We sell home-training aids under our own brand and have them made under contract. We want a hand rehabilitation glove kit for people who have lost the use of a hand after a stroke or injury. It needs a powered glove for each side, and an unpowered glove for each good hand that leads the movement.

1. One hand trains at a time. Either side must work from the same kit.
2. Hand size L: fingers 50 to 60 mm round, thumb 70 mm, palm 200 mm, wrist 170 to 180 mm.
3. Finger knuckles bend from straight to 70° at the base, 80° in the middle and 45° at the end. Thumb knuckles bend to 50° and 60°. A full closing or opening takes 4 s.
4. Each driven knuckle gets 0.11 N m, both ways, over its whole range. No fault may push a knuckle with more than 0.5 N m.
5. The user can take any single digit out of the exercise by hand.
6. The hand goes free when power fails. The user can also free it with one pull of 15 N or less.
7. At most 250 g sits on one hand. Anything that stands on the table must reach 0.8 m to the hand.
8. It runs for 2 h away from the wall and charges from a 5 V USB supply of up to 10 W.
9. The chosen exercise level can be read from 3 m by someone with 6/60 sight.
10. Any coin cell can be reached only with a tool, as IEC 62368-1 asks.
11. The packed kit measures no more than 280 × 190 × 80 mm.
12. We expect 50,000 kits a year, at a factory price below 25 US dollars for the whole kit.

**Design reasoning**

**What a weak finger asks of the drive**

1. *Push along the back of the finger.* A tendon drive needs a second line through the palm to close the hand, where it obstructs the grip, and a motor or clutch for every digit. An air bellows on the back does both jobs: pressure lengthens it and curls the finger, vacuum shortens it and straightens the finger. I choose air.

2. *Keep the machinery off the hand.* Pump (62 g), three valves (39 g) and cell (48 g) would add 149 g to a glove of about 160 g. That makes 309 g against the 250 g limit, so they go in a table box. One box serves both gloves, since only one hand trains at a time, and this also saves a second pump.

3. *Size the bellows from the lever.* Its axis runs on an 86 mm arc. The knuckle lies 9.5 mm under the bend in the sleeve's back, at a radius of 72 / cos 14° − 9.5 = 64.7 mm, so the lever is 21.3 mm. The target needs 0.11 / 0.0213 = 5.2 N. With 18 mm crests and 9 mm troughs, the mean diameter is 12.1 mm inside the wall and 12.8 mm at mid-wall, so air acts on about 120 mm². That gives 12 N at 100 kPa and 7.2 N at 60 kPa of vacuum. The surplus bends the folds. These are of PVC of about 70 Shore A, because at 80 Shore A they would take 0.16 N m in a full fist and leave only 0.10 N m.

4. *Share the stroke between two sections.* The actuator is made on an arc, on which two sections bend a knuckle by 28°. From there to 80° the axis lengthens by 52° × 21.3 mm = 19 mm. Over eight folds that is 2.4 mm each; four folds would need 4.8 mm each from a 3.2 mm pitch. The clip between the two sections therefore rocks on a short, soft foot. The little finger's end knuckle has room for one section only.

**Holding the bellows to cloth**

5. *Short bellows, cemented into clips.* One long bellows per digit would have fewer joints, but its clips would have to be split and closed round it. Short sections let a one-piece clip hold a plain neck, and one part serves digits of five and six sections. The price is 112 cemented necks in a kit. Each neck has about 85 mm² of bond, so even a thrust of 13 N loads it to only 0.15 MPa.

6. *Long feet where the thrust ends.* At the pump's 110 kPa stall the bellows pushes with 13 N, about 13 mm above the cloth. This tips the end feet with 0.17 N m, so their catches are 12 mm long. The intermediate feet have 4.8 mm catches and 8 mm pads, which leave about 10 mm of free cloth between them.

7. *Stop the glove creeping forward.* On opening, four finger bellows draw the back of the glove forward with 4 × 7.2 = 29 N. A cuff closed by a wrist strap and a web strap through the fork of the thumb share this load. The cuff is 181 mm round inside and closes to 169 mm. The wrap is loop-faced, so hook tape holds wherever the strap lands.

**Choosing digits and letting go**

8. *Five hand-turned cocks, no wires.* Solenoid valves for each digit would mean ten more in a kit, with wiring on the hand, and the price rules that out. A quarter-turn cock with a 2 mm port closes from about 41°. A plain one would trap the air in its digit, and a finger shut off while bent would stay bent when the power fails. A notch in the plug therefore opens the digit to the room from about 30° on, before the airway shuts. A lever left between the two angles leaks, and weakens the other digits. Four cocks sit on a manifold on the back of the hand, the thumb's beside the wrist.

9. *Limit force by the pump's stall.* At 110 kPa the push is 13.2 N, or 0.31 N m on the longest lever, 23.4 mm at the little finger's end knuckle. The compressed folds of a straight finger add about 0.02 N m. In a full fist that knuckle's four folds stretch by 3.2 mm each, not 2.4 mm, and pull it open with about 0.6 × 0.16 × (3.2 / 2.4) × (23.4 / 21.3) = 0.14 N m, and vacuum at the pump's 65 kPa stall adds 0.18 N m. A pressure sensor isn't needed to stay below 0.5 N m, and leaving it out serves the price.

10. *Vent by default.* Two three-way valves swap pressure and suction. A third valve is open without current and vents the glove. The hose plug is held only by an O-ring squeezed by a quarter (2 mm section in a 1.5 mm gap), so a pull frees the hand. A screwed coupling would not do that.

**Leading, reading and charging**

11. *A fist as the signal.* The unpowered glove hides a palm switch and a 433 MHz transmitter, so no cable joins the hands. Two captive screws close its coin-cell case.

12. *A 64 mm digit.* A 6/60 letter spans 50 arcminutes, which is 44 mm at 3 m, and its strokes are a fifth of that, 8.7 mm. The lit digit is 64 mm high with 9 mm strokes, behind a smoked lens with three touch keys.

13. *One 3.4 Ah cell.* Pump 0.9 A, release valve 0.11 A, electronics 0.085 A and the two switching valves at half duty 0.19 A make 1.29 A. A 2.6 Ah cell of the same 18650 size costs less, but would last only 2.0 h when new, with no margin.

**Making 50,000 kits**

- Bellows: soft PVC of about 70 Shore A, blow moulded. The mould forms the outside, so the necks are cemented there.
- Clips, root blocks, tip caps, manifolds, cock bodies, clamps and sensor cases: ABS, injection moulded with draft. At 2.3 million clips a year the moulds cost little per piece.
- Feet: TPU, moulded, soft enough to snap and to sew through.
- Cock levers and hose plugs: acetal. Cock liners: silicone.
- Case tub and rim: flame-retardant ABS, because they hold a lithium cell. The model still has the rim in plain ABS, which must change.
- Cloth panels, label and diffuser: die-cut.
- Bought: pump, valves, cell, silicone tube 6 × 4 mm, barbed fittings, O-ring, screws, hook tape and connectors.

**Assembly and service**

1. Seam each digit's panels flat and sew on the feet; then close the sleeves and sew them to the knuckle panel and the thumb's hood.
2. Cement each actuator on the bench, test it for leaks, and snap it into its feet.
3. Weld the manifold, fix it to the wrap, cement in four cocks and push on the tubes. The supply hose is stowed as a coil in the cuff.
4. Lay the plumbed pump and valves and the cell in the tub and screw down their clamps.
5. Plug in the leads with the top held 60 mm above the tub, then close the case with four screws.
6. Fit the sensors in their elastic loops, cycle each glove and pack.

The case opens by four screws, which lie under its stuck-on feet, for a new cell or pump. A leaking actuator is replaced whole; its square catches must be prised out of the soft feet, which is to be tried.

**Check against the brief**

- Either hand, one at a time: met.
- Hand size: sleeves are 62 and 72 mm round inside, the unpowered glove 201 mm with a 70 mm thumb, the cuff 169 to 181 mm. Met on girth, though a 50 mm finger lies loose in its sleeve; finger lengths are to be tried on hands.
- Range: to be tested. In a fist, 20 mm of free cloth must stretch by 9 mm.
- Closing or opening in 4 s: to be tested. A stroke moves about 134 ml of free air, or 2 l/min, half the pump's free flow. That flow falls to nothing at 110 kPa, so the time must be worked out from the pump's curve; over 4 s, a stronger pump is needed.
- 0.11 N m: to be tested, above all near the full fist and on a straight finger. Opening gives 0.15 N m on a straight finger, less its folds' push: an estimated 0.13 N m with the 0.02 N m above, but only 0.10 N m if they push in proportion to the fist (0.10 × 28 / 52 = 0.05 N m). That would miss, and need wider bellows or more vacuum. Closing starts from 12 N × 21.3 mm = 0.26 N m at 28°. PVC of 70 Shore A is some 0.6 times as stiff as 80, so at 80° the folds take 0.6 × 0.16 = 0.10 N m and leave 0.16 N m. Of this, 0.16 − 0.11 = 0.05 N m is free for the pull of the stretched cloth, not counted so far; at 9.5 mm over the knuckle that is 5 N. The little finger's end knuckle finishes at 0.28 − 0.14 = 0.14 N m, which leaves only 0.03 N m for the cloth's pull. All are to be measured. That pull, and whether the soft folds bulge at 110 kPa or buckle under vacuum, are to be tested.
- Below 0.5 N m: met, at about 0.33 N m in closing (0.37 N m if the folds push in proportion to the fist) and, if the cloth keeps to its 0.03 N m, 0.14 + 0.18 + 0.03 = 0.35 N m in opening from a fist.
- Single digits out: met. Cock levers are longer than their spacing, so a lever turned fully pushes a shut neighbour back to about 50°, where it still seals, and half its port still lies over the vent notch.
- Free on power loss: met. The release valve vents the digits whose cocks are open, and a shut cock vents its own digit. How fast a digit goes limp through the notch is to be timed.
- Free by a pull: an estimated 7 N, to be tested. Of the kit's 670 g at most 350 g is the box, which such a pull would drag along: it needs suction feet. Digits that are shut off are vented already.
- Mass on the hand: about 160 g estimated, to be weighed.
- Reach: met, with 0.93 m of hose (0.76 m in the coil, 0.17 m at its ends).
- 2 h: 3.4 / 1.29 = 2.6 h with a new cell; to be tested.
- Charging: met, at 0.8 A × 5 V = 4 W. In continuous use the cell still runs down while charging.
- Legibility: to be tested. The digit is tall enough, and its 9 mm strokes are wider than the 8.7 mm strokes of a 6/60 letter at 3 m.
- Coin cell: met on access, by the two screws; the standard's drop and crush tests are still to be done.
- Carton: 252 × 168 × 70 mm, inside the limit. Whether the kit fits in isn't shown; a packing layout has to be worked out, and packing is to be tried.
- Price: not costed; the parts list must be priced before release. The shared box, single pump, hand cocks and absent pressure sensor serve it.

The cemented necks are the main leak risk, hence the bench test.

**A fist still to be measured**

The model that follows names PVC of 70 Shore A for the bellows, but can't show their torque. Their mould waits until a glove with bellows of 70 Shore A has closed a full fist, and straightened it again, with 0.11 N m at each knuckle.

design.py (build123d, millimetres) builds the pieces and their assembly, and ends with product, the parts list, where each made piece names the folder of its shop programs. Its other words: bodies: what moves as one, the first standing still; joins: how the copies of a body hold; joints: a tree, each at 0 in the pose drawn; stops: copies that meet at the end of a range; springs: their two ends; cables: drawn only; order: each copy with the way it comes from, and how far; show: about six seconds of the product at work; beside: lies by the product; slings: cloth or cord fast to two bodies; limbs: a latch, tab or flap that bends as part of its piece; yearly: how many are made in a year; spec: the ratings, loads, sizes and flows of such a product; drives: what moves each axis; tools: tool points with their payload. Part 1 of 3:

FILE: design.py
"""Pneumatic hand rehabilitation glove, pair kit: two powered gloves, two mirror gloves, pump box, cable, card and carton."""

import math
from collections import defaultdict

from build123d import *


DRAFT = 1

# Actuator. It lies on an arc; station 0 is the root block, and each further station a clip or the tip cap.
ARC_R, STEP = 86, 14  # radius of the bellows' axis, and the angle from clip to clip
PITCH = ARC_R * math.radians(STEP)
SEAT_R = 72  # from the arc's centre to the back of each sleeve
SLEEVE_HALF = SEAT_R * math.tan(math.radians(STEP))
FOLDS, CREST_D, CREST_LAND = 4, 18, 1  # the folds between two clips
TROUGH_D, TROUGH_LAND = 9, 0.4
FOLD_WALL, NECK_WALL = 0.6, 0.8  # troughs and necks meet the mould first, and come out thicker
NECK_D, NECK_L, NECK_TAPER = 10, 4.1, math.tan(math.radians(3))  # a neck's outside is a cone, which seats in its socket
BELLOWS_L = 19.5  # between the two trimmed ends; a neck goes 2.4 to 3.6 deep into its socket
BOND = 0.15  # play of a cemented seat
LEAD_IN = 0.3
CLIP_W, CLIP_L, CLIP_TOP, CLIP_BOTTOM, CLIP_EDGE = 13, 7.6, 6.5, -9.5, 1
CLIP_MARKS, MARK_D, MARK_DEEP = (-3.4, 3.4), 1.2, 0.15
LEGS_IN, LEGS_W, LEG_END, CATCH, CATCH_Z = 6, 8.8, -12.6, 0.7, -11.1  # the two barbed legs that sit in a foot
CLIP_LEG_L, ANCHOR_LEG_L, SOCKET_PLAY, SOCKET_WALL = 4.8, 12, 0.1, 1.2
LID_Z, LID_GAP = 3, 0.4
PAD_W, PAD_T, PAD_RIM, FOOT_W = 18, 1, 0.3, 13  # a pad is 8 long, so that 10 of stretch cloth lie between two feet
FOOT_AT = SEAT_R * math.tan(math.radians(STEP / 2))
FOOT_DROP = ARC_R - SEAT_R / math.cos(math.radians(STEP / 2))
LEAN = Rot(-STEP / 2, 0, 0) * Pos(0, 0, FOOT_DROP)  # a clip leans by half a step on its straight sleeve
ROOT_W, ROOT_BACK, ROOT_TOP, ROOT_WALL, ROOT_PIPE_D = 17, 12, 10, 2, 7
ROOT_SHIFT, TIP_SHIFT = 4, 3  # the two long feet are set away from the knuckles, toward the wrist and on to the nail
ROOT_LEGS, TIP_LEGS = (Pos((Rot(-STEP / 2, 0, 0) * Pos(0, shift, 0)).position) for shift in (-ROOT_SHIFT, TIP_SHIFT))
THUMB_RAISE = 2 * TIP_LEGS.position.Z  # the thumb's cap leans the other way on its sleeve, and so stands lower
LITTLE_RAISE = 2 * FOOT_AT * math.sin(math.radians(STEP / 2))  # the little fingertip is bent away under its cap
CAP_R, CAP_T, CAP_SOLE, CAP_WINDOW, CAP_WINDOW_Z = 8.3, 2.2, 1.6, (2, 13), -1
CAP_FLOOR = 0.1  # the blind socket ends short of the cap's middle

# Air line: 6 x 4 tube on 4.9 barbs
TUBE_D, TUBE_BORE = 6, 4
BARB_D, BARB_NECK, BARB_TIP, BARB_L, BARB_BORE = 4.9, 4.3, 3.8, 6.5, 2.2

# Sleeves, size L: a finger is 50 to 60 round, a thumb about 70. Inside, a finger's sleeve is 62 round and the thumb's 72.
CLOTH_T, WRAP_T = 1.5, 2
SLEEVE_H, SEAM_GAP = 19, 0.3
FINGER_GIRTH, THUMB_GIRTH = (22, 6), (28, 7.5)  # width and corner radius
SPANS = {"Finger sleeve": (-SLEEVE_HALF, SLEEVE_HALF, FINGER_GIRTH), "Fingertip": (-SLEEVE_HALF, 4, FINGER_GIRTH), "Little sleeve": (-SLEEVE_HALF, 0, FINGER_GIRTH), "Little fingertip": (0, SLEEVE_HALF + 4, FINGER_GIRTH),
         "Thumb sleeve": (-SLEEVE_HALF, SLEEVE_HALF, THUMB_GIRTH), "Thumb tip": (-SLEEVE_HALF, SLEEVE_HALF + 4, THUMB_GIRTH)}
HOOK_TAPE_T, HOOK_PATCH, TAB_PATCH, WRIST_HOOK = 0.8, (16, 12), (13, 20), (20, 24)
THREAD_D, OVERLOCK_D = 0.4, 2


def station(k, radius=ARC_R):
    """Station k of a digit: y runs toward the tip and z out of the finger's back. The digit's origin is on the cloth, between stations 0 and 1."""
    return Pos(0, 0, -SEAT_R) * Rot(-(k - 0.5) * STEP, 0, 0) * Pos(0, 0, radius)


def across(y):
    """A sketch plane square to Y: its x is X, its y is Z, and it looks toward -Y."""
    return Plane.XZ.offset(-y)


def barb_outline(start, length):
    """Radius and place of a hose barb's outline, from its root to its tip."""
    tip = start + length
    return [(BARB_D / 2, start), (BARB_D / 2, tip - 4.4), (BARB_NECK / 2, tip - 4), (BARB_NECK / 2, tip - 2.6), (BARB_D / 2, tip - 2.4), (BARB_TIP / 2, tip)]


def spun(outline):
    """A solid of revolution about Y from (radius, y) points; it is closed to the axis at both ends."""
    with BuildPart() as solid:
        with BuildSketch(Plane.XY):
            Polygon((0, outline[0][1]), *outline, (0, outline[-1][1]), align=None)
        revolve(axis=Axis.Y)
    return solid.part


def barb(length=BARB_L):
    return spun(barb_outline(0, length))


def bellows_outline(run_out):
    """Radius and place along the outside of a bellows: a neck, the folds, and a neck."""
    fold = (PITCH - 2 * NECK_L) / FOLDS
    half = [(NECK_D / 2 - (NECK_L + run_out) * NECK_TAPER, -run_out), (NECK_D / 2, NECK_L)]
    for k in range(1, FOLDS + 1):
        d, land = (CREST_D, CREST_LAND) if k % 2 else (TROUGH_D, TROUGH_LAND)
        half += [(d / 2, NECK_L + (k * fold + way * land) / 2) for way in (-1, 1)]
    return half[:-1] + [(r, PITCH - s) for r, s in reversed(half[:-1])]


def inside_of(outline):
    """The line that runs one wall inside a bellows' outline."""
    inward = [Vector(a[1] - b[1], b[0] - a[0]).normalized() for a, b in zip(outline, outline[1:])]
    mitres = [(m + n) / (1 + m.dot(n)) for m, n in zip(inward[:1] + inward, inward + inward[-1:])]
    return [(r + FOLD_WALL * m.X if r > NECK_D / 2 else r - NECK_WALL, s + FOLD_WALL * m.Y) for (r, s), m in zip(outline, mitres)]


def bellows_body(inside=False, run_out=1.0):
    """The outside of a bellows before it is trimmed, or the air in it. Its origin is on the axis, half way along. The necks are straight, and the folds follow the arc."""
    outline = bellows_outline(run_out)
    with BuildPart() as body:
        for r, s in inside_of(outline) if inside else outline:
            clip = round(s / PITCH)
            k, along = (clip, s - clip * PITCH) if abs(s - clip * PITCH) < NECK_L + FOLD_WALL else (s / PITCH, 0)
            with BuildSketch(Plane(station(0.5).inverse() * station(k) * Pos(0, along, 0) * Plane.XZ.location)):
                Circle(r)
        loft(ruled=True)
    return body.part


def make_bellows():
    """Four folds, in PVC of 70 Shore A. Each neck is cemented by its outside, which the mould forms; nothing fits its bore."""
    with BuildPart() as bellows:
        add(bellows_body())
        add(bellows_body(True, 2), mode=Mode.SUBTRACT)
        Box(2 * CREST_D, BELLOWS_L, 2 * CREST_D, mode=Mode.INTERSECT)
    return bellows.part


def clip_section(top=CLIP_TOP, bottom=CLIP_BOTTOM):
    """A clip's outline: a flat top with broken edges."""
    with BuildSketch() as section:
        with Locations((0, bottom)):
            Rectangle(CLIP_W, top - bottom, align=(Align.CENTER, Align.MIN))
        chamfer(section.vertices().group_by(Axis.Y)[-1], CLIP_EDGE)
    return section.sketch


def legs_section():
    """Two legs, each with a square catch and a lead-in."""
    inner, outer = LEGS_IN / 2, LEGS_W / 2
    with BuildSketch() as section:
        Polygon((inner, CLIP_BOTTOM + 0.5), (inner, LEG_END), (outer, LEG_END), (outer + CATCH, CATCH_Z - 0.3), (outer + CATCH, CATCH_Z), (outer, CATCH_Z), (outer, CLIP_BOTTOM + 0.5), align=None)
        mirror(about=Plane.YZ)
    return section.sketch


def neck_socket(way, floor=0.0):
    """The plain cone that takes a neck from +Y or -Y, with a lead-in. The first fold stops on its face."""
    r, mouth = lambda s: (NECK_D + BOND) / 2 - (NECK_L - s) * NECK_TAPER, CLIP_L / 2
    return spun([(radius, way * s) for radius, s in ((r(floor), floor), (r(mouth - LEAD_IN), mouth - LEAD_IN), (r(mouth) + LEAD_IN, mouth))])


def clip_core(way):
    """A slot that cores out a clip under its socket"""
    with BuildPart() as core:
        with BuildSketch(across(way * CLIP_L / 2)):
            with Locations((0, (CLIP_BOTTOM - NECK_D / 2) / 2)):
                SlotOverall(CLIP_W - 3, 1.6)
        extrude(amount=way * CLIP_L / 2, taper=DRAFT)
    return core.part


def make_clip():
    """Couples two bellows. Each neck is cemented over 85 mm2, which bear 170 N at 2 MPa against a stroke's 9; the air presses it on to its seat."""
    with BuildPart() as clip:
        with BuildSketch(Plane.XZ):
            add(clip_section())
            with Locations((CLIP_W / 2, LID_Z), (-CLIP_W / 2, LID_Z)):
                Rectangle(2 * LID_GAP, 2 * LID_GAP, rotation=45, mode=Mode.SUBTRACT)
        extrude(amount=CLIP_L / 2, both=True, taper=DRAFT / 2)
        with BuildSketch(Plane.XZ):
            add(legs_section())
        extrude(amount=CLIP_LEG_L / 2, both=True, taper=DRAFT / 2)
        with Locations(*[(x, 0, CLIP_TOP) for x in CLIP_MARKS]):
            Cone(MARK_D / 4, 0.75 * MARK_D, 2 * MARK_DEEP, mode=Mode.SUBTRACT)
        for way in (-1, 1):
            add([neck_socket(way), clip_core(way)], mode=Mode.SUBTRACT)
    return clip.part


def foot(leg_l, raised=0.0):
    """A pad that is sewn to the cloth along its side flanges, and a socket whose end walls tie its two catches together. It is open below, so that the catches mould square."""
    throat, chamber, long = LEGS_W / 2 + SOCKET_PLAY, LEGS_W / 2 + CATCH + SOCKET_PLAY, leg_l + 2 * (SOCKET_PLAY + SOCKET_WALL)
    side = [(chamber, -2 * FOOT_DROP), (chamber, CATCH_Z + SOCKET_PLAY / 2), (throat, CATCH_Z + SOCKET_PLAY / 2), (throat, CLIP_BOTTOM - 0.3), (throat + 0.3, CLIP_BOTTOM), (throat + 0.3, 0)]
    holder = LEAN * Pos(0, 0, raised)
    with BuildPart() as socket:
        with BuildSketch(Plane(holder).offset(CLIP_BOTTOM)):
            RectangleRounded(FOOT_W, long, 1)
        extrude(amount=-FOOT_DROP, taper=-DRAFT)
        split(bisect_by=Plane.XY.offset(PAD_T / 2))
        with BuildSketch():
            RectangleRounded(PAD_W, long + 2 * PAD_RIM, 1.5)
        extrude(amount=PAD_T)
        with BuildSketch(Plane(holder * Plane.XZ.location)):
            Polygon(*side, *[(-x, z) for x, z in reversed(side)], align=None)
        extrude(amount=leg_l / 2 + SOCKET_PLAY, both=True, mode=Mode.SUBTRACT)
    return socket.part


def make_foot():
    return foot(CLIP_LEG_L)


def make_anchor_foot():
    """The long foot at each end of an actuator. 13 N of thrust tip it with 0.17 N m, which lifts its catches with 21 N and each seam with 9."""
    return foot(ANCHOR_LEG_L)


def make_thumb_foot():
    """The anchor foot of the thumb's tip, which stands lower"""
    return foot(ANCHOR_LEG_L, THUMB_RAISE)


def make_little_foot():
    """The anchor foot of the little finger's tip, which stands higher"""
    return foot(ANCHOR_LEG_L, LITTLE_RAISE)


def make_root_block():
    """Anchors the first bellows and feeds it: a socket for its neck, a barb behind, a guard over the top, and a sole with long legs."""
    front, back, sole = CLIP_L / 2, -ROOT_BACK, CLIP_BOTTOM + ROOT_LEGS.position.Z
    with BuildPart() as block:
        with BuildSketch(Plane.YZ):
            with Locations((-1, sole)):
                Rectangle(front + 1, CLIP_TOP - sole, align=Align.MIN)
            with Locations((back, sole)):
                Rectangle(front - back, ROOT_WALL, align=Align.MIN)
        extrude(amount=CLIP_W / 2, both=True, taper=DRAFT)
        with BuildSketch(Plane.YZ):
            with BuildLine():
                FilletPolyline((front, CLIP_TOP - 1), (front, ROOT_TOP), (back, ROOT_TOP), (back, sole), radius=1.5)
                Polyline((back, sole), (back + ROOT_WALL, sole), (back + ROOT_WALL, ROOT_TOP - ROOT_WALL), (front - ROOT_WALL, ROOT_TOP - ROOT_WALL),
                         (front - ROOT_WALL, CLIP_TOP - 1), (front, CLIP_TOP - 1))
            make_face()
        extrude(amount=ROOT_W / 2, both=True, taper=DRAFT)
        with BuildSketch(Plane(ROOT_LEGS * Pos(0, -ANCHOR_LEG_L / 2, 0) * Plane.XZ.location)):
            add(legs_section())
        extrude(amount=-ANCHOR_LEG_L, taper=DRAFT / 2)
        add(spun([(ROOT_PIPE_D / 2, back + 1), (ROOT_PIPE_D / 2, 0)]))
        add(Pos(0, back + 0.5, 0) * Rot(0, 0, 180) * barb(BARB_L + 0.5))
        add([neck_socket(1), clip_core(1)], mode=Mode.SUBTRACT)
        add(spun([(BARB_BORE / 2 + 0.08, back - BARB_L), (BARB_BORE / 2, back + 1), (2, back + 3), (2.1, front)]), mode=Mode.SUBTRACT)
    return block.part


def make_tip_cap():
    """Shuts the last bellows with a blind socket, and shields it with a round-topped plate that stands off behind a window. Its legs reach forward under a toe."""
    face, (_, shift, sink) = CLIP_L / 2, TIP_LEGS.position
    toe = shift + ANCHOR_LEG_L / 2
    with BuildPart() as cap:
        with BuildSketch(across(face)):
            Circle(CAP_R)
            Rectangle(2 * CAP_R, -CLIP_BOTTOM, align=(Align.CENTER, Align.MAX))
        extrude(amount=-CAP_T)
        fillet(cap.faces().sort_by(Axis.Y)[-1].edges().sort_by(Axis.Z)[1:], 1.8)
        with BuildSketch(across(face)):
            Circle(CAP_R)
            split(bisect_by=Plane.XZ.offset(-LID_Z), keep=Keep.BOTTOM)
        extrude(amount=face + 1, taper=DRAFT)
        with BuildSketch(across(face)):
            with Locations((0, CLIP_BOTTOM)):
                Rectangle(CLIP_W + 0.2, -CLIP_BOTTOM, align=(Align.CENTER, Align.MIN))
            Circle(CLIP_W / 2 + 0.1)
        extrude(amount=CLIP_L, taper=DRAFT / 2)
        for end in (toe, toe - ANCHOR_LEG_L):
            with BuildSketch(across(face)):
                with Locations((0, sink)):
                    add(legs_section())
                with Locations((0, CLIP_BOTTOM + sink)):
                    Rectangle(CLIP_W - 1, CAP_SOLE, align=(Align.CENTER, Align.MIN))
            extrude(amount=face - end, taper=DRAFT / 2)
        add([neck_socket(-1, CAP_FLOOR), clip_core(-1)], mode=Mode.SUBTRACT)
        with BuildSketch(Plane.YZ):
            with Locations((face - CAP_WINDOW[0] / 2 - 0.2, CAP_WINDOW_Z)):
                RectangleRounded(*CAP_WINDOW, 0.6)
        extrude(amount=CAP_R, both=True, taper=-DRAFT, mode=Mode.SUBTRACT)
    return cap.part


def sleeve_body(start, end, girth, inset=0.0):
    """The room that a sleeve takes. Its back lies in z = 0, and y = 0 is half way between two knuckles."""
    wide, radius = girth
    with BuildPart() as body:
        with BuildSketch(across(end)):
            with Locations((0, -SLEEVE_H / 2)):
                RectangleRounded(wide - 2 * inset, SLEEVE_H - 2 * inset, radius - inset)
        extrude(amount=end - start)
    return body.part


def sleeve(start, end, girth, closed=False):
    """A panel rolled round the finger and seamed under it; it is mitred at the knuckles, and a flap shuts a fingertip."""
    fold, (wide, radius) = 2 * CLOTH_T if closed else 0, girth
    with BuildPart() as panel:
        add(sleeve_body(start, end - fold, girth))
        add(sleeve_body(start, end, girth, CLOTH_T), mode=Mode.SUBTRACT)
        with Locations((0, 0, -SLEEVE_H)):
            Box(SEAM_GAP, 4 * SLEEVE_HALF, SLEEVE_H, mode=Mode.SUBTRACT)
        for way, at in ((-1, start), (1, end - fold)):
            if abs(at) in (0, SLEEVE_HALF):
                mitre = math.radians(STEP if at else STEP / 2)
                split(bisect_by=Plane((0, at, 0), z_dir=(0, -way * math.cos(mitre), math.sin(mitre))))
        if closed:
            with BuildSketch(Plane.YZ):
                with Locations((end - fold, -fold)):
                    Circle(fold)
                    Circle(fold - CLOTH_T, mode=Mode.SUBTRACT)
                    Rectangle(fold, fold, align=Align.MIN, mode=Mode.INTERSECT)
            extrude(amount=wide / 2 - radius - 1, both=True)
            with BuildSketch(across(end)):
                with Locations((0, -fold)):
                    RectangleRounded(wide - 1, SLEEVE_H - fold, radius - 2, align=(Align.CENTER, Align.MAX))
            extrude(amount=CLOTH_T)
    return panel.part


def make_finger_sleeve():
    return sleeve(*SPANS["Finger sleeve"])


def make_fingertip():
    return sleeve(*SPANS["Fingertip"], closed=True)


def make_little_sleeve():
    return sleeve(*SPANS["Little sleeve"])


def make_little_fingertip():
    return sleeve(*SPANS["Little fingertip"], closed=True)


def make_thumb_sleeve():
    return sleeve(*SPANS["Thumb sleeve"])


def make_thumb_tip():
    return sleeve(*SPANS["Thumb tip"], closed=True)


# The left glove; the right one is its mirror image. The hand's frame lies in the back of the wrap, with y toward the fingers.
GLOVE_X, GLOVE_Y, HAND_TILT = -196, 39, 18.7
WRAP_H, WRAP_TOP_R, WRAP_PALM_R = 24, (10, 4), (13, 18)
WRAP_LEFT, LEFT_YAW, WRAP_RIGHT, RIGHT_YAW, WRAP_BACK, WRAP_FRONT = -41, 4, 51, -12, -46, 42
WRIST_FROM, WRIST_W, WRIST_L, PALM_MID, PALM_GAP, PALM_FRONT = -42, 28, 56, 4, 12, 10  # the cuff is 181 round inside, and its strap draws it in to 169 before the flaps overlap
HAND_Z = (WRAP_H + HOOK_TAPE_T + CLOTH_T) * math.cos(math.radians(HAND_TILT)) - WRIST_FROM * math.sin(math.radians(HAND_TILT))
HAND = Pos(GLOVE_X, GLOVE_Y, HAND_Z) * Rot(HAND_TILT, 0, 0)
FINGERS = {"little": (-33.5, 33, 5.5), "ring": (-11.5, 39, 4), "middle": (11.5, 43.5, 1), "index": (32, 36, -4)}  # x, y, splay
THUMB_AT, THUMB_DIP, THUMB_SPLAY, THUMB_ROOT = (59, 17, 21), 3, -22, -32
DIGITS = {name: Pos(x, y, 0) * Rot(0, 0, splay) for name, (x, y, splay) in FINGERS.items()}
DIGITS["thumb"] = HAND.inverse() * Pos(GLOVE_X, GLOVE_Y, 0) * Pos(*THUMB_AT) * Rot(-THUMB_DIP, 0, 0) * Rot(0, 0, THUMB_SPLAY) * Rot(0, 90, 0)
THUMB_GAP_AT, THUMB_GAP_TURN, THUMB_GAP_W, THUMB_GAP_FROM = (48, -21), 25, 42, -8  # where the wrap is cut away for the ball of the thumb
STRAP_Z = 14.6  # underside of the cross strap, where it passes over the tubes
TAB = Pos(0, 0, HOOK_TAPE_T)  # the thumb tab lies on its hook tape
TAB_HOOK, STRAP_HOOK = TAB * Pos(39, -10, 0) * Rot(0, 0, -20), TAB * Pos(48, -19, CLOTH_T) * Rot(0, 0, -22)
STRAP_END_Z = STRAP_HOOK.position.Z + HOOK_TAPE_T
WEB_AT, WEB_R, WEB_EDGES = TAB * Pos(55.5, 51.5, 0) * Rot(0, 0, -27), 6, (-7, 13)
WEB_W, WEB_SIDE, WEB_DIVE, WEB_LEVEL, WEB_END = 16, -13, -27, -36, -82  # the strap's run through the fork of the thumb and along the palm

# Manifold and cocks
MANIFOLD_W, MANIFOLD_L, MANIFOLD_H, MANIFOLD_R, MANIFOLD_FRONT_R, MANIFOLD_Y = 61, 29, 13, 9, 2.5, -44
MANIFOLD_WALL, MANIFOLD_RIM, COVER_T = 2, 1.1, 1.5
GALLERY_W, GALLERY_Y, GALLERY_WALL = 4, 2.3, 2.2  # only this narrow channel holds air
DIRECTOR_H, DIRECTOR_W, WELD_SINK = 0.45, 0.8, 0.05  # the ridge that melts in the ultrasonic weld
LABEL_INSET, LABEL_T = 3, 0.25
PORT_Z, PORT_X, COCK_PITCH = 7.4, 16.5, 16.8
COCK_D, COCK_TOP, COCK_BOTTOM, COCK_REACH, SHOULDER_D = 10, 6, -6, 13, 7
COCK_AHEAD = COCK_REACH - BARB_L
COCK_KEY_L, COCK_FLATS, PORT_BOSS_W = 2, 5.8, 9  # the rear shoulder sits in the manifold by two flats
COCK_PORT = 2
COCK_TURN, COCK_NESTED = 90, 75  # the airway is shut from 41 degrees on; a lever turned right round pushes its neighbour back to 50, which leaves 0.5 of seal, and levers lie side by side up to 75
PLUG_D, PLUG_TAPER, PLUG_PLAY, PLUG_BEAD, BEAD_W = 5.8, math.tan(math.radians(0.6)), 0.15, 0.45, 2.4
PLUG_SLIT, SLIT_TOP = 3.9, -2.6  # leaves two springy legs under the liner
NOTCH_FLOOR = 2.2  # from the plug's axis; the notch opens the digit to the slit, and so to the room, from 30 degrees on
LINER_T, LINER_SQUEEZE, LINER_FOOT, LINER_BAND, LINER_KEY = 0.9, 0.14, SLIT_TOP, 2.4, (1.6, 1)
LINER_RELIEF, LINER_POCKET = 0.45, (80, 0.3, 2.8)  # room for the squeezed rubber: the bore above the band, and two pockets outside
LUGS, LUG_ANGLE, LUG_H = (0, 180), 50, 1.6
LEVER_L, LEVER_W, LEVER_Z, LEVER_T, HUB_D, HUB_CORE = 26, 3.6, 9, 3, 10, 4.4
BOSS_D, HUB_TOP = 7, LEVER_Z - 0.3  # a lever passes over its neighbour's hub
COCKS = {name: Pos((k - 1.5) * COCK_PITCH, MANIFOLD_Y + MANIFOLD_L / 2 + COCK_AHEAD, PORT_Z) for k, name in enumerate(FINGERS)}
COCKS["thumb"] = HAND.inverse() * Pos(GLOVE_X + 57, GLOVE_Y - 34, 24) * Rot(0, 0, 3) * Rot(0, 90, 0)
HOSE_PLUG = HAND.inverse() * Pos(GLOVE_X + 38, GLOVE_Y - 72, 14.5) * Rot(0, 0, 196)
GRIP_L, GRIP_D, RIB_D, RIBS, STEM_L, STEM_D = 13, 6.5, 9, 6, 11, 4.4
HOSE_BEND = 9.5
COIL_AT, COIL_R, COIL_TURNS, COIL_TOP, COIL_PITCH = (3, -6), 34, 4.5, -6, 6.4


def wrap_last():
    """The form of the hand that the wrap goes round."""
    back, front = -60, 70
    edge = lambda x, yaw, y: (x - y * math.tan(math.radians(yaw)), y)
    with BuildPart() as last:
        with BuildSketch():
            Polygon(edge(WRAP_LEFT, LEFT_YAW, back), edge(WRAP_RIGHT, RIGHT_YAW, back), edge(WRAP_RIGHT, RIGHT_YAW, front), edge(WRAP_LEFT, LEFT_YAW, front), align=None)
        extrude(amount=-WRAP_H)
        for z, radii in ((0, WRAP_TOP_R), (-WRAP_H, WRAP_PALM_R)):
            for x, radius in zip((WRAP_LEFT, WRAP_RIGHT), radii):
                fillet(last.edges().sort_by_distance((x, 0, z))[0], radius)
    return last.part


def cloth(form, keep, thickness, *cuts):
    """A panel of cloth on the long faces of a form: what lies in keep and outside the cuts."""
    skin = [face & keep for face in form.faces() if abs(face.normal_at().Y) < 0.9]
    skin = [piece for face in skin if face for piece in face.faces()]
    for cut in cuts:
        skin = [piece for face in skin if (rest := face - cut) for piece in rest.faces()]
    with BuildPart() as panel:
        thicken(skin, amount=-thickness)
    return panel.solids().sort_by(SortBy.VOLUME)[-1]


def back_wrap():
    """Back and sides of the hand in one panel, with a tongue for the manifold and two flaps that go round the wrist. On the thumb's side it is cut away, and open toward the fingers."""
    with BuildPart() as outline:
        with BuildSketch(Plane.XY.offset(5)) as plan:
            Polygon((-55, -24), (-36, -34), (-27, -34), (-27, -55), (27, -55), (27, WRAP_BACK), (70, WRAP_BACK), (70, WRAP_FRONT), (-34, WRAP_FRONT), (-35, WRAP_FRONT + 5), (-55, WRAP_FRONT + 4), align=None)
            fillet(plan.vertices().group_by(Axis.Y)[0], 6)
        extrude(amount=-2 * WRAP_H)
        with BuildSketch(Plane.YZ):
            Polygon((-60, 5), (-60, -8), (WRAP_BACK, -8), (WRAP_BACK, -WRAP_H - 1), (PALM_FRONT, -WRAP_H - 1), (52, -8), (52, 5), align=None)
        extrude(amount=80, both=True, mode=Mode.INTERSECT)
        with Locations((PALM_MID, 0, -WRAP_H)):
            Box(PALM_GAP, 120, 10, mode=Mode.SUBTRACT)
        with Locations((PALM_MID, THUMB_GAP_FROM, -WRAP_H)):
            Box(WRAP_RIGHT, WRAP_FRONT, WRAP_H / 2, align=(Align.MIN, Align.MIN, Align.CENTER), mode=Mode.SUBTRACT)
    with BuildPart() as thumb_gap:
        x, z = THUMB_GAP_AT
        with BuildSketch(Plane(Pos(x, THUMB_GAP_FROM + WRAP_FRONT, z) * Rot(0, 90 + THUMB_GAP_TURN, 0))):
            SlotOverall(2 * WRAP_FRONT, THUMB_GAP_W, rotation=90)
        extrude(amount=11, both=True)
    return cloth(wrap_last(), outline.part, WRAP_T, thumb_gap.part)


def thumb_root():
    """The hood over the ball of the thumb, which carries its first two feet. It is sewn to the wrap round its wrist end; the web of the thumb stays open."""
    to_thumb = DIGITS["thumb"].inverse()
    with BuildPart() as outline:
        add(sleeve_body(THUMB_ROOT, SLEEVE_HALF, THUMB_GIRTH, -1))
        split(bisect_by=Plane((0, 0, -SEAT_R), z_dir=(0, -math.cos(math.radians(STEP)), math.sin(math.radians(STEP)))))
        split(bisect_by=Plane.XY.offset(THUMB_GIRTH[1] - SLEEVE_H + 0.5))
        split(bisect_by=Plane(to_thumb).offset(-0.5), keep=Keep.BOTTOM)
    return cloth(sleeve_body(THUMB_ROOT - 1, SLEEVE_HALF + 1, THUMB_GIRTH), outline.part, CLOTH_T, to_thumb * wrap_last())


def make_knuckle_panel():
    """Joins the wrap to the four sleeves. Turned over, it serves the right hand."""
    half = FINGER_GIRTH[0] / 2
    knuckles = [(DIGITS[name] * Pos(x, SLEEVE_HALF, 0)).position for name in FINGERS for x in (-half + 1, half - 1)]
    front = [(p.X, p.Y) for p in knuckles[1:]]
    with BuildPart() as panel:
        with BuildSketch():
            Polygon((-34, WRAP_FRONT), (front[-1][0], WRAP_FRONT), *reversed(front), (-34, front[0][1] - 1), align=None)
        extrude(amount=CLOTH_T / 2, both=True)
    return panel.part


def make_wrist_strap():
    """Shuts the cuff on the wrist, behind the heel of the hand. It is sewn on at the thumb's side of the opening, and steps down on to its hook tape at the other"""
    half, sewn, hooked = WRIST_L / 2, -CLOTH_T / 2, -CLOTH_T / 2 - HOOK_TAPE_T
    with BuildPart() as strap:
        with BuildSketch(Plane.XZ):
            with BuildLine():
                FilletPolyline((-half, hooked), (-2.5, hooked), (2.5, sewn), (half, sewn), radius=6)
            trace(line_width=CLOTH_T)
        extrude(amount=WRIST_W / 2, both=True)
        fillet(strap.edges().filter_by(Axis.Z).filter_by(lambda e: abs(e.center().X) > half - 0.1), 5)
    return strap.part


def hook_tape(long, wide):
    with BuildPart() as tape:
        with BuildSketch():
            RectangleRounded(long, wide, 2)
        extrude(amount=HOOK_TAPE_T)
    return tape.part


def cross_strap():
    """Comes up round the little finger's side, passes over the four tubes and hooks on to the thumb tab."""
    side, top, low = WRAP_LEFT * math.cos(math.radians(LEFT_YAW)) - CLOTH_T, STRAP_Z + CLOTH_T, -WRAP_H - CLOTH_T
    turned, end = Rot(0, 0, LEFT_YAW), STRAP_END_Z + CLOTH_T
    with BuildPart() as form:
        with BuildSketch(Plane(turned * across(20).location)) as section:
            Polygon((side, low), (70, low), (70, end), (38, end), (29, top), (side, top), align=None)
            for corner, radius in (((side, low), WRAP_PALM_R[0] + CLOTH_T), ((side, top), 10), ((29, top), 8), ((38, end), 3)):
                fillet(section.vertices().sort_by_distance(corner)[0], radius)
        extrude(amount=70)
    with BuildPart() as outline:
        with BuildSketch(Plane.XY.offset(20)) as plan:
            with BuildLine():
                Spline((-46, 7), (0, 5), (25, 1.5), (40, -5.5), (59, -14.5))
                Line((59, -14.5), (52, -30.5))
                Spline((52, -30.5), (37, -22.5), (25, -16.5), (0, -13.5), (-46, -11))
                Line((-46, -11), (-46, 7))
            make_face()
            fillet(plan.vertices().sort_by(Axis.X)[-2:], 4)
        extrude(amount=-60)
        with Locations((-24, 0, 0)):
            Box(120, 90, 2 * WRAP_H, align=(Align.MIN, Align.CENTER, Align.MAX), mode=Mode.SUBTRACT)
    return cloth(form.part, outline.part, CLOTH_T)


def make_thumb_tab():
    """The free end of the web strap: it is drawn tight toward the wrist and hooked on to the wrap. Turned over, it serves the right hand."""
    with BuildPart() as tab:
        with BuildSketch() as plan:
            Polygon((45, 49), (41, 19), (29, -3), (28.5, -18), (52, -29), (58, -15.5), (53, -12), (67, 38), align=None)
            fillet(plan.vertices(), 2.5)
        extrude(amount=CLOTH_T / 2, both=True)
    return tab.part


def web_strap():
    """Runs from the tab down through the fork of the thumb and along the palm, to its seam inside the cuff. With the cuff it takes the 30 N with which an opening stroke draws the wrap forward."""
    (left, right), top, palm = WEB_EDGES, 1.5 * CLOTH_T, WRAP_T + CLOTH_T / 2 - WRAP_H - WEB_AT.position.Z
    under = top + CLOTH_T - 2 * WEB_R
    with BuildPart() as strap:
        with BuildSketch(Plane.YZ):
            with BuildLine():
                ThreePointArc((0, top), (WEB_R - CLOTH_T / 2, (top + under) / 2), (0, under))
                FilletPolyline((0, under), (WEB_DIVE, under), (WEB_LEVEL, palm), (WEB_END, palm), radius=3 * CLOTH_T)
            trace(line_width=CLOTH_T)
        extrude(amount=2 * WEB_W, both=True)
        with BuildSketch():
            Polygon((left, WEB_R), (left, WEB_DIVE / 2), (WEB_SIDE, WEB_DIVE + 3), (WEB_SIDE, WEB_END), (WEB_SIDE + WEB_W, WEB_END), (WEB_SIDE + WEB_W, WEB_DIVE + 3), (right, 0), (right, WEB_R), align=None)
        extrude(amount=2 * WRAP_H, both=True, mode=Mode.INTERSECT)
        with BuildSketch(Plane.XY.offset(CLOTH_T)):
            Polygon((left, 0), (left + 4, -16), (right + 6, -10), (right, 0), align=None)
        extrude(amount=CLOTH_T)
    return strap.part


def manifold_outline(inset=0.0):
    with BuildSketch() as outline:
        Rectangle(MANIFOLD_W - 2 * inset, MANIFOLD_L - 2 * inset)
        fillet(outline.vertices().group_by(Axis.Y)[0], MANIFOLD_R - inset)
        fillet(outline.vertices().group_by(Axis.Y)[-1], max(MANIFOLD_FRONT_R - inset, 0.6))
    return outline.sketch


def gallery(grow=0.0):
    """The air's channel from above: a run behind the four cocks, and a leg to each rear barb."""
    half, rear = 1.5 * COCK_PITCH + GALLERY_W / 2 - 0.5, MANIFOLD_RIM + GALLERY_WALL - MANIFOLD_L / 2
    with BuildSketch() as channel:
        with Locations((0, GALLERY_Y)):
            Rectangle(2 * (half + grow), GALLERY_W + 2 * grow)
        with Locations((-PORT_X, rear - grow), (PORT_X, rear - grow)):
            Rectangle(GALLERY_W + 2 * grow, GALLERY_Y - rear + grow, align=(Align.CENTER, Align.MIN))
        fillet(channel.vertices(), 0.8)
    return channel.sketch


def cock_key(grow=0.0):
    """A cock's rear shoulder with its two flats; y = 0 is the manifold's face."""
    with BuildPart() as key:
        add(spun([(SHOULDER_D / 2 + grow, -COCK_KEY_L), (SHOULDER_D / 2 + grow, 0.5)]))
        Box(2 * SHOULDER_D, 4 * COCK_KEY_L, COCK_FLATS + 2 * grow, mode=Mode.INTERSECT)
    return key.part


def manifold_ports():
    """The four keyed sockets in front, and the bores of the two barbs behind."""
    front, back, r = MANIFOLD_L / 2, -MANIFOLD_L / 2, (BARB_D + BOND) / 2
    socket = cock_key(BOND / 2) + spun([(BARB_BORE / 2, GALLERY_Y - front), (BARB_BORE / 2, -COCK_KEY_L - BARB_L - 0.2), (r - 0.05, -COCK_KEY_L - BARB_L - 0.2), (r, -COCK_KEY_L - 0.3), (r + 0.3, -COCK_KEY_L)])
    sockets = [Pos(COCKS[name].position.X, front, PORT_Z) * socket for name in FINGERS]
    bores = [Pos(x, 0, PORT_Z) * spun([(BARB_BORE / 2 + 0.12, back - BARB_L - 1), (BARB_BORE / 2, back + 5)]) for x in (-PORT_X, PORT_X)]
    return sockets, bores


def manifold_cores():
    """Pockets from below, under the four bosses"""
    with BuildPart() as cores:
        with BuildSketch(Plane.XY.offset(3)):
            with Locations(*[(COCKS[name].position.X, MANIFOLD_L / 2 - 5.5) for name in FINGERS]):
                RectangleRounded(PORT_BOSS_W - 4, 7, 1)
        extrude(amount=-3, taper=-2 * DRAFT)
    return cores.part


def manifold_pockets():
    """The rooms that lie between the shell, the gallery's walls and the bosses."""
    with BuildSketch() as pockets:
        add(manifold_outline(MANIFOLD_WALL))
        add(gallery(GALLERY_WALL), mode=Mode.SUBTRACT)
        with Locations(*[(COCKS[name].position.X, GALLERY_Y) for name in FINGERS]):
            Rectangle(PORT_BOSS_W, MANIFOLD_L, align=(Align.CENTER, Align.MIN), mode=Mode.SUBTRACT)
    return pockets.sketch


def make_manifold_base():
    """A shell with a walled gallery, and a boss that takes each cock 8.5 deep."""
    ledge = MANIFOLD_H - COVER_T - DIRECTOR_H + WELD_SINK
    with BuildPart() as base:
        with BuildSketch(Plane.XY.offset(MANIFOLD_H)):
            add(manifold_outline())
        extrude(amount=-MANIFOLD_H, taper=DRAFT / 1.5)
        for x in (-PORT_X, PORT_X):
            add(Pos(x, 1 - MANIFOLD_L / 2, PORT_Z) * Rot(0, 0, 180) * barb(BARB_L + 1))
        with BuildSketch(Plane.XY.offset(ledge)):
            add([manifold_pockets(), gallery()])
        extrude(amount=MANIFOLD_WALL - ledge, taper=DRAFT / 1.5, mode=Mode.SUBTRACT)
        with BuildSketch(Plane.XY.offset(ledge)):
            add(manifold_outline(MANIFOLD_RIM))
        extrude(amount=MANIFOLD_H - ledge, mode=Mode.SUBTRACT)
        add([*sum(manifold_ports(), []), manifold_cores()], mode=Mode.SUBTRACT)
    return base.part


def make_manifold_cover():
    """An energy director runs round the gallery. At 100 kPa the gallery lifts it with 30 N, which is 0.2 N on each mm of the weld. It is drawn as the horn first touches"""
    middle = GALLERY_WALL / 2
    with BuildPart() as cover:
        with BuildSketch():
            add(manifold_outline(MANIFOLD_RIM + BOND))
        extrude(amount=COVER_T)
        for way, mode in ((1, Mode.ADD), (-1, Mode.SUBTRACT)):
            for z, wide in ((0, DIRECTOR_W), (-DIRECTOR_H, DIRECTOR_W / 4)):
                with BuildSketch(Plane.XY.offset(z)):
                    add(gallery(middle + way * wide / 2))
            loft(ruled=True, mode=mode)
    return cover.part


def make_label():
    with BuildPart() as label:
        with BuildSketch():
            add(manifold_outline(LABEL_INSET))
        extrude(amount=LABEL_T)
    return label.part


def sector(start, angle, inner, outer, z, high):
    """A part of a ring about Z."""
    with BuildPart() as ring:
        with BuildSketch(Plane.XZ.rotated((0, 0, start))):
            with Locations((inner, z)):
                Rectangle(outer - inner, high, align=Align.MIN)
        revolve(axis=Axis.Z, revolution_arc=angle)
    return ring.part


def seat(z, proud=0.0):
    """A point of the plug's taper, or so far outside it."""
    return PLUG_D / 2 + z * PLUG_TAPER + proud, z


def make_cock_body():
    """A sleeved plug cock: the airway runs along Y, two teeth on its floor key the liner, and two lugs on top stop the lever."""
    bore, rear = LINER_T - LINER_SQUEEZE, COCK_REACH + COCK_KEY_L
    with BuildPart() as body:
        for high in (COCK_TOP, COCK_BOTTOM):
            with BuildSketch():
                Circle(COCK_D / 2)
            extrude(amount=high, taper=DRAFT)
        add([barb(COCK_REACH), Rot(0, 0, 180) * barb(rear), spun([(SHOULDER_D / 2, -COCK_AHEAD), (SHOULDER_D / 2, COCK_AHEAD)]), Pos(0, -COCK_AHEAD, 0) * cock_key()])
        add([sector(at - LUG_ANGLE / 2, LUG_ANGLE, seat(COCK_TOP, bore + 0.15)[0], COCK_D / 2 - 0.15, COCK_TOP, LUG_H) for at in LUGS])
        with BuildSketch(Plane.XZ):
            Polygon((0, COCK_BOTTOM), seat(COCK_BOTTOM, PLUG_PLAY), seat(LINER_FOOT - 0.5, PLUG_PLAY), seat(LINER_FOOT, PLUG_PLAY + 0.25), seat(LINER_FOOT, bore),
                    seat(COCK_TOP - 0.3, bore), seat(COCK_TOP, bore + 0.1), (0, COCK_TOP), align=None)
        revolve(axis=Axis.Z, mode=Mode.SUBTRACT)
        with Locations((0, 0, LINER_FOOT)), PolarLocations(seat(LINER_FOOT, PLUG_PLAY + 0.25)[0], 2):
            Box(0.8, *LINER_KEY, align=(Align.MIN, Align.CENTER, Align.MIN))
        add(spun([(BARB_BORE / 2, -rear), (COCK_PORT / 2, 0), (BARB_BORE / 2, COCK_REACH)]), mode=Mode.SUBTRACT)
    return body.part


def make_cock_liner():
    """The plug squeezes a band of this soft sleeve by 16%, which seals the cock and keeps its setting. The rubber fills 85% of its gland"""
    top, outside, (angle, deep, high) = COCK_TOP - 0.1, LINER_T - LINER_SQUEEZE, LINER_POCKET
    with BuildPart() as liner:
        with BuildSketch(Plane.XZ):
            Polygon(seat(LINER_FOOT, -LINER_SQUEEZE), seat(LINER_FOOT, outside), seat(top, outside), seat(top, LINER_RELIEF - LINER_SQUEEZE),
                    seat(LINER_BAND + 0.8, LINER_RELIEF - LINER_SQUEEZE), seat(LINER_BAND, -LINER_SQUEEZE), align=None)
        revolve(axis=Axis.Z)
        with Locations((0, 0, LINER_FOOT)):
            Box(COCK_D, LINER_KEY[0] + BOND, 2 * LINER_KEY[1] + BOND, mode=Mode.SUBTRACT)
        add([sector(at - angle / 2, angle, seat(0, outside - deep)[0], COCK_D, LINER_BAND - 0.5 - high, high) for at in LUGS], mode=Mode.SUBTRACT)
        Cylinder(COCK_PORT / 2, COCK_D, rotation=(90, 0, 0), mode=Mode.SUBTRACT)
    return liner.part


def make_cock_lever():
    """Lever and greased plug in one. Each leg of its slit tail has a short bead that snaps under the body: it gives 0.3 over 3.7 of length, a strain of 4%."""
    tail, neck, top = COCK_BOTTOM - 0.2, COCK_TOP + 0.05, LEVER_Z + LEVER_T
    with BuildPart() as lever:
        with BuildSketch(Plane.XZ):
            Polygon((0, tail - 1), seat(tail - 1), seat(tail - 0.2, PLUG_BEAD), seat(tail, PLUG_BEAD), (0, tail), align=None)
        revolve(axis=Axis.Z)
        Box(BEAD_W, 2 * PLUG_D, -4 * tail, mode=Mode.INTERSECT)
        with BuildSketch(Plane.XY.offset(LEVER_Z)):
            SlotOverall(LEVER_L, LEVER_W, rotation=90)
        extrude(amount=LEVER_T, taper=2 * DRAFT)
        with BuildSketch(Plane.XY.offset(HUB_TOP)):
            Circle(HUB_D / 2)
            Rectangle(LEVER_W, HUB_D, mode=Mode.INTERSECT)
        extrude(amount=LEVER_Z - HUB_TOP)
        with BuildSketch(Plane.XZ):
            Polygon((0, tail - 1), seat(tail - 1, -0.3), seat(tail - 0.5), seat(neck),
                    (HUB_D / 2 - 0.1, neck), (HUB_D / 2, HUB_TOP), (BOSS_D / 2, HUB_TOP), (BOSS_D / 2 - 0.1, top), (0, top), align=None)
        revolve(axis=Axis.Z)
        add([sector(at - LUG_ANGLE / 2 - COCK_TURN - 0.5, LUG_ANGLE + COCK_TURN + 1, seat(COCK_TOP, LINER_T - LINER_SQUEEZE - 0.1)[0], COCK_D, COCK_TOP, LUG_H + 0.2) for at in LUGS], mode=Mode.SUBTRACT)
        with BuildSketch(Plane.XY.offset(top)):
            Circle(HUB_CORE / 2)
        extrude(amount=2.4 - top, taper=5 * DRAFT, mode=Mode.SUBTRACT)
        Cylinder(COCK_PORT / 2, 2 * PLUG_D, rotation=(90, 0, 0), mode=Mode.SUBTRACT)
        with BuildSketch(Plane.YZ):
            with Locations((0, SLIT_TOP)):
                RectangleRounded(PLUG_SLIT, PLUG_D, 0.5, align=(Align.CENTER, Align.MAX))
        extrude(amount=PLUG_D, both=True, mode=Mode.SUBTRACT)
        with Locations((NOTCH_FLOOR, -0.2, COCK_PORT / 2)):
            Box(PLUG_D, PLUG_D, COCK_PORT / 2 - SLIT_TOP + 0.5, align=(Align.MIN, Align.MIN, Align.MAX), mode=Mode.SUBTRACT)
    return lever.part


def make_hose_plug():
    """A barb for the hose, a ribbed grip, and a plain stem for the box's socket."""
    pitch = GRIP_L / RIBS
    ribs = [point for k in range(RIBS) for point in ((GRIP_D / 2, k * pitch), (RIB_D / 2, k * pitch + 0.15), (RIB_D / 2, k * pitch + 1), (GRIP_D / 2, k * pitch + 1.15))]
    tip = GRIP_L + STEM_L
    with BuildPart() as plug:
        add(spun([*ribs, (GRIP_D / 2, GRIP_L - 0.5), (STEM_D / 2, GRIP_L), (STEM_D / 2, tip - 0.8), (STEM_D / 2 - 0.3, tip)]))
        add(Rot(0, 0, 180) * barb())
        add(spun([(BARB_BORE / 2, -BARB_L), (BARB_BORE / 2, 2), (BARB_BORE / 2 + 0.15, tip)]), mode=Mode.SUBTRACT)
    return plug.part


def hose(start, end, *through):
    """A length of tube between two barbs. Each is given by the place of its root, with y along it."""
    a, b = Plane(start), Plane(end)
    with BuildLine() as path:
        Line(a.origin, a.origin + a.y_dir * BARB_L)
        Spline(a.origin + a.y_dir * BARB_L, *through, b.origin + b.y_dir * BARB_L, tangents=(a.y_dir, -b.y_dir), tangent_scalars=(1, 1))
        Line(b.origin + b.y_dir * BARB_L, b.origin)
    with BuildSketch(Plane(a.origin, z_dir=a.y_dir)) as ring:
        Circle(TUBE_D / 2)
        Circle(TUBE_BORE / 2, mode=Mode.SUBTRACT)
    return Solid.sweep(ring.sketch.face(), path.wire())


BACKWARD = Rot(0, 0, 180)


def rear_port(x):
    return Pos(x, MANIFOLD_Y - MANIFOLD_L / 2 - 0.1, PORT_Z) * BACKWARD


def on_table(x, y, z):
    """A point beside the left glove, in the hand's frame."""
    return (HAND.inverse() * Pos(GLOVE_X + x, GLOVE_Y + y, z)).position


def branch_tube(digit):
    return hose(COCKS[digit] * Pos(0, COCK_AHEAD, 0), DIGITS[digit] * station(0) * Pos(0, -ROOT_BACK - 0.2, 0) * BACKWARD)


def thumb_loop():
    return hose(rear_port(PORT_X), COCKS["thumb"] * BACKWARD * Pos(0, COCK_AHEAD + COCK_KEY_L, 0), on_table(19.5, -77, 19), on_table(30, -89, 10), on_table(44, -85, 6), on_table(54, -70, 16))


def supply_hose():
    turn, (x, y) = rear_port(-PORT_X).position.Y - BARB_L, COIL_AT
    under = [(-PORT_X, turn - HOSE_BEND * math.sin(a), PORT_Z - HOSE_BEND * (1 - math.cos(a))) for a in (math.radians(45 * k) for k in range(1, 5))]
    coil = []
    for k in range(round(8 * COIL_TURNS) + 1):
        past = k / 8 - COIL_TURNS / 2
        r, sunk = COIL_R - COIL_PITCH * (COIL_TURNS / 2 - abs(past)), min(max(0.5 + 2 * past, 0), 1)
        coil.append((x - r * math.cos(k * math.pi / 4), y + r * math.sin(k * math.pi / 4), COIL_TOP - COIL_PITCH * sunk))
    lead_in = [(-PORT_X - 3, -48, COIL_TOP - 3), (x - COIL_R + 3, y - 22, COIL_TOP)]
    lead_out = [(x + COIL_R - 1, y - 18, coil[-1][2]), on_table(33.5, -48, 13.5)]
    return hose(rear_port(-PORT_X), HOSE_PLUG * BACKWARD, *under, *lead_in, *coil, *lead_out)


def mirrored(shape):
    """The right-hand piece that goes with a left-hand one."""
    with BuildPart() as other:
        add(mirror(shape, Plane.YZ, mode=Mode.PRIVATE))
    return other.part


def make_left_wrap():
    return back_wrap()


def make_right_wrap():
    return mirrored(back_wrap())


def make_left_thumb_root():
    return thumb_root()


def make_right_thumb_root():
    return mirrored(thumb_root())


def make_left_cross_strap():
    return cross_strap()


def make_right_cross_strap():
    return mirrored(cross_strap())


def make_left_web_strap():
    return web_strap()


def make_right_web_strap():
    return mirrored(web_strap())


# Pump box. Its frame lies in the middle of the tub's underside.
BOX_Y, FOOT_D, FOOT_H = -3, 12, 3
BOX_L, BOX_W, BOX_H, BOX_R, WALL = 157, 90, 52, 28, 2
BOX = Pos(0, BOX_Y, FOOT_H)
RIM_W, RIM_H, RIM_BEVEL, LENS_T, TUB_DRAFT = 5.5, 7, 55, 1.5, 4
DECK_Z = BOX_H - LENS_T - WALL
CASE_PLAY = 0.3  # a side, round the tub and the lens
TUB_INSET = WALL + CASE_PLAY
KEY_X, KEY_PITCH, KEY_D, KEY_DEEP = 53, 21, 14.5, 0.4
KEYS = [(KEY_X, k * KEY_PITCH) for k in (1, 0, -1)]
DIGIT_W, DIGIT_H, STROKE = 39, 64, 9
MASK_WALL, MASK_W, MASK_H, DIFFUSER_T = 1.2, 43, 68, 0.2
LAMP_PITCH = 12  # two lamps light each segment
POSTS, POST_Z, POST_D, POST_BORE = [(x, y) for x in (-52, 52) for y in (-30, 30)], 34, 9.6, 6.4
CASE_SCREW, SMALL_SCREW = (2.9, 9.5, 5.5, 2.4), (2.2, 6.5, 4.2, 1.8)  # thread, length, head, head's height
BOARD_T, BOARD_GAP, BOARD_L, BOARD_W, BOARD_NOTCH = 1.6, 7, 124, 70, (46, 26)

BOARD_Z = DECK_Z - BOARD_GAP - BOARD_T
BOARD_HOLES, BOARD_HOLE_D = [(x, y) for x in (-40, 40) for y in (-30, 30)], 2.4
SPRING_D, SPRING_WIRE, SPRING_FREE = 8, 0.4, 12
SPRING_L = BOARD_GAP + WALL
MASK_TOP = SPRING_L - DIFFUSER_T - 0.1
AIR_Z, AIR_Y = 18, 8  # height of the air line, and half the distance of the pump's ports
PUMP_FACE, HEAD_D, HEAD_L, MOTOR_D, MOTOR_L, FOAM_T, FOAM_L = -14, 27, 24, 24.4, 31, 2, 18
CLAMP_X, CLAMP_Y, CLAMP_L, CLAMP_DROP = -53, 20, 12, 9.5
CRADLE_R, FOAM_SQUEEZE = MOTOR_D / 2 + FOAM_T, 0.3 * FOAM_T
SOLENOID_X, SOLENOID = 0, (24, 13, 15)
BRANCH_X, BRANCH_ANGLE, BRANCH_LEG, BRANCH_STEM = 45.2, 33, 12, 10
SOCKET_L, SOCKET_D, SOCKET_FLANGE, SOCKET_SIDE, ORING = 9.5, 10, 13, 7, (3.5, 2)
SHORT_TUBE_L, RELEASE_TUBE_L, ELBOW_BODY = SOLENOID_X - PUMP_FACE, 2 * BARB_L, 2.9
GLAND_R, GLAND_L = STEM_D / 2 + 0.75 * ORING[1], 2.7
SOCKET = Pos(BOX_L / 2 - TUB_INSET - (DECK_Z - AIR_Z) * math.tan(math.radians(TUB_DRAFT)) - WALL, 0, AIR_Z) * Rot(0, 0, 90)
ELBOW_AT = SOCKET.position + Vector(-SOCKET_SIDE, SOCKET_D / 2 + RELEASE_TUBE_L + ELBOW_BODY, 0)
RELEASE, RELEASE_EAR = (20, 10, 12), (8, 8.5, 1)  # the valve that opens the glove to the room when the power is off
RELEASE_AT = (ELBOW_AT.X - ELBOW_BODY - SHORT_TUBE_L - RELEASE[0], ELBOW_AT.Y, AIR_Z)
CELL_AT, CELL_D, CELL_L = (-2, -26.5, 13), 18.6, 68
CELL_PAD, EAR_L, EAR_Z, END_PLAY = (60, 8), 7, 9, 0.3
# The two straps that are screwed down over the cell and over the valves: middle, length and height of what they hold, and width
STRAPS = {"Cell clamp": (CELL_AT[:2], CELL_L, CELL_AT[2] + CELL_D / 2 + FOAM_T - FOAM_SQUEEZE, 10), "Valve clamp": ((SOLENOID_X + SOLENOID[0] / 2, 0), SOLENOID[0], AIR_Z + SOLENOID[2] / 2, 7.4)}
CHARGER_AT, CHARGER_L, CHARGER_W, CHARGER_HOLES = (0, 27.5, 9), 54, 20, [(-23, 4), (23, 4)]
USB_OPENING, USB_Z = (13, 7), 12.2  # room for the moulding of a USB-C plug
RIB_T = 1.2
VENT_AT, VENTS, VENT_PITCH, VENT = (-37, 24), 4, 4.2, (18, 2)  # lets the pump breathe and the buzzer sound
MAIN_PLUGS = {"pump": (-55, 19), "pressure": (30, 17), "suction": (30, -17), "release": (29, 31), "power": (-30, 24)}
AERIAL_AT = (-57, -14)
CHARGER_PLUGS = {"cell": (20.5, -5.5), "power": (-21, -5.5)}
PIN_PITCH, PLUG_DEEP, PLUG_H = 2, 4.5, 8  # JST PH


def box_outline(inset):
    with BuildSketch() as outline:
        RectangleRounded(BOX_L - 2 * inset, BOX_W - 2 * inset, BOX_R - inset)
    return outline.sketch


def tub_body(wall=0.0):
    with BuildPart() as body:
        with BuildSketch(Plane.XY.offset(DECK_Z)):
            add(box_outline(TUB_INSET + wall))
        extrude(amount=wall - DECK_Z, taper=TUB_DRAFT)
        fillet(body.edges().group_by(Axis.Z)[0], 3 - wall)
    return body.part


def post(x, y, tip, root, d):
    """A round boss that thickens from its tip to its root."""
    with BuildPart() as boss:
        with BuildSketch(Plane.XY.offset(tip)):
            with Locations((x, y)):
                Circle(d / 2)
        extrude(amount=root - tip, taper=-DRAFT / 1.5)
    return boss.part


def pilot(x, y, mouth, floor, screw):
    """The cored hole for a thread-forming screw, with its lead-in."""
    r, way = 0.4 * screw[0], math.copysign(1, floor - mouth)
    with BuildPart() as hole:
        with BuildSketch(Plane.XZ):
            Polygon((0, mouth), (r + 0.3, mouth), (r, mouth + 0.4 * way), (r - abs(floor - mouth) * math.tan(math.radians(DRAFT / 1.5)), floor), (0, floor), align=None)
        revolve(axis=Axis.Z)
    return Pos(x, y, 0) * hole.part


def rib(x, y, wide, top):
    """A cross rib on the tub's floor."""
    with BuildPart() as blade:
        with BuildSketch(Plane.XY.offset(top)):
            with Locations((x, y)):
                Rectangle(RIB_T, wide)
        extrude(amount=WALL - top - 0.5, taper=-DRAFT / 1.5)
    return blade.part


def tub_windows():
    """The hole for the hose plug in the right end, and the opening for USB-C behind."""
    with BuildPart() as usb:
        with BuildSketch(across(BOX_W / 2 - 8)):
            with Locations((CHARGER_AT[0], USB_Z)):
                RectangleRounded(*USB_OPENING, 3)
        extrude(amount=-8, taper=-DRAFT)
    return SOCKET * spun([(STEM_D / 2 + 0.2, 1), (STEM_D / 2 + 0.2, 0.6 - WALL), (STEM_D / 2 + 1.6, -0.8 - WALL)]), usb.part


def tub_wells():
    """The wells that the case screws go up."""
    return [post(x, y, POST_Z - WALL, -1, POST_BORE) + Pos(x, y, POST_Z) * Cylinder(CASE_SCREW[0] / 2 + 0.2, 3 * WALL, mode=Mode.PRIVATE) for x, y in POSTS]


def strap_screws(name):
    (x, y), long, _, _ = STRAPS[name]
    return [(x + way * (long / 2 + END_PLAY + WALL + EAR_L / 2), y) for way in (-1, 1)]


RELEASE_SCREW = (RELEASE_AT[0] + RELEASE_EAR[0], RELEASE_AT[1] + RELEASE_EAR[1], AIR_Z - RELEASE[2] / 2)


def make_tub():
    cell_x, cell_y, cell_z = CELL_AT
    long, wide, high = SOLENOID
    with BuildPart() as tub:
        add(tub_body())
        add(tub_body(WALL), mode=Mode.SUBTRACT)
        add([post(x, y, POST_Z, 1, POST_D) for x, y in POSTS])
        add(tub_wells(), mode=Mode.SUBTRACT)
        motor = Pos(0, 0, AIR_Z + FOAM_SQUEEZE) * Cylinder(CRADLE_R, BOX_L, rotation=(0, 90, 0), mode=Mode.PRIVATE)
        add([rib(CLAMP_X + dx, 0, 2 * CRADLE_R - 2, AIR_Z - 6) - motor for dx in (-5, 5)])
        cell = Pos(0, cell_y, cell_z) * Cylinder(CELL_D / 2 + BOND, BOX_L, rotation=(0, 90, 0), mode=Mode.PRIVATE)
        add([rib(cell_x + dx, cell_y, CELL_D + 1.4, cell_z - 2.5) - cell for dx in (-26, 0, 26)])
        valves = [Pos(0, y, AIR_Z) * Box(BOX_L, wide + 2 * BOND, high, mode=Mode.PRIVATE) for y in (-AIR_Y, AIR_Y)]
        add([rib(SOLENOID_X + dx, 0, 2 * AIR_Y + wide + 3, AIR_Z - high / 2 + 2.8) - valves for dx in (5, long - 5)])
        release = Pos(0, *RELEASE_AT[1:]) * Box(BOX_L, RELEASE[1] + 2 * BOND, RELEASE[2], mode=Mode.PRIVATE)
        add([rib(RELEASE_AT[0] + dx, RELEASE_AT[1], RELEASE[1] + 3, RELEASE_SCREW[2] + 2.8) - release for dx in (2, 14)])
        add(rib(SOCKET.position.X - 3, 0, SOCKET_D + 1, AIR_Z - 2) - SOCKET * spun([(SOCKET_D / 2 + BOND, 0), (SOCKET_D / 2 + BOND, 2 * SOCKET_L)]))
        bosses = [(CLAMP_X, y, AIR_Z - CLAMP_DROP) for y in (-CLAMP_Y, CLAMP_Y)] + [(CHARGER_AT[0] + x, CHARGER_AT[1] + y, CHARGER_AT[2]) for x, y in CHARGER_HOLES]
        for x, y, top in [*bosses, RELEASE_SCREW, *[(x, y, EAR_Z) for name in STRAPS for x, y in strap_screws(name)]]:
            add(post(x, y, top, 1, 5.6))
            add(pilot(x, y, top, WALL, SMALL_SCREW), mode=Mode.SUBTRACT)
        add([rib(CHARGER_AT[0] + dx, CHARGER_AT[1] - 5, 8, CHARGER_AT[2]) for dx in (-15, 15)])
        add(tub_windows(), mode=Mode.SUBTRACT)
        with BuildSketch():
            with Locations(VENT_AT), GridLocations(VENT_PITCH, 0, VENTS, 1):
                SlotOverall(*VENT, rotation=90)
        extrude(amount=WALL, mode=Mode.SUBTRACT)
    return tub.part


def make_rim_frame():
    """The silver rim, with the deck that the lens is stuck to and the board hangs from."""
    with BuildPart() as frame:
        with BuildSketch(Plane.XY.offset(BOX_H - RIM_H)):
            add(box_outline(0))
        extrude(amount=RIM_H, taper=DRAFT)
        fillet(frame.edges().group_by(Axis.Z)[-1], 1.8)
        with BuildSketch(Plane.XY.offset(BOX_H - LENS_T)):
            add(box_outline(RIM_W))
        extrude(amount=LENS_T, taper=-RIM_BEVEL, mode=Mode.SUBTRACT)
        with BuildSketch(Plane.XY.offset(DECK_Z)):
            add(box_outline(WALL))
        extrude(amount=-RIM_H, taper=-DRAFT, mode=Mode.SUBTRACT)
        with BuildSketch(Plane.XY.offset(DECK_Z)):
            RectangleRounded(MASK_W + 0.4, MASK_H + 0.4, 2.2)
            with Locations(*KEYS):
                Circle(SPRING_D / 2 + 0.4)
        extrude(amount=WALL, mode=Mode.SUBTRACT)
        for holes, tip, d, screw in ((POSTS, POST_Z, 6, CASE_SCREW), (BOARD_HOLES, DECK_Z - BOARD_GAP, 4.8, SMALL_SCREW)):
            add([post(x, y, tip, DECK_Z + 0.5, d) for x, y in holes])
            add([pilot(x, y, tip, DECK_Z, screw) for x, y in holes], mode=Mode.SUBTRACT)
    return frame.part
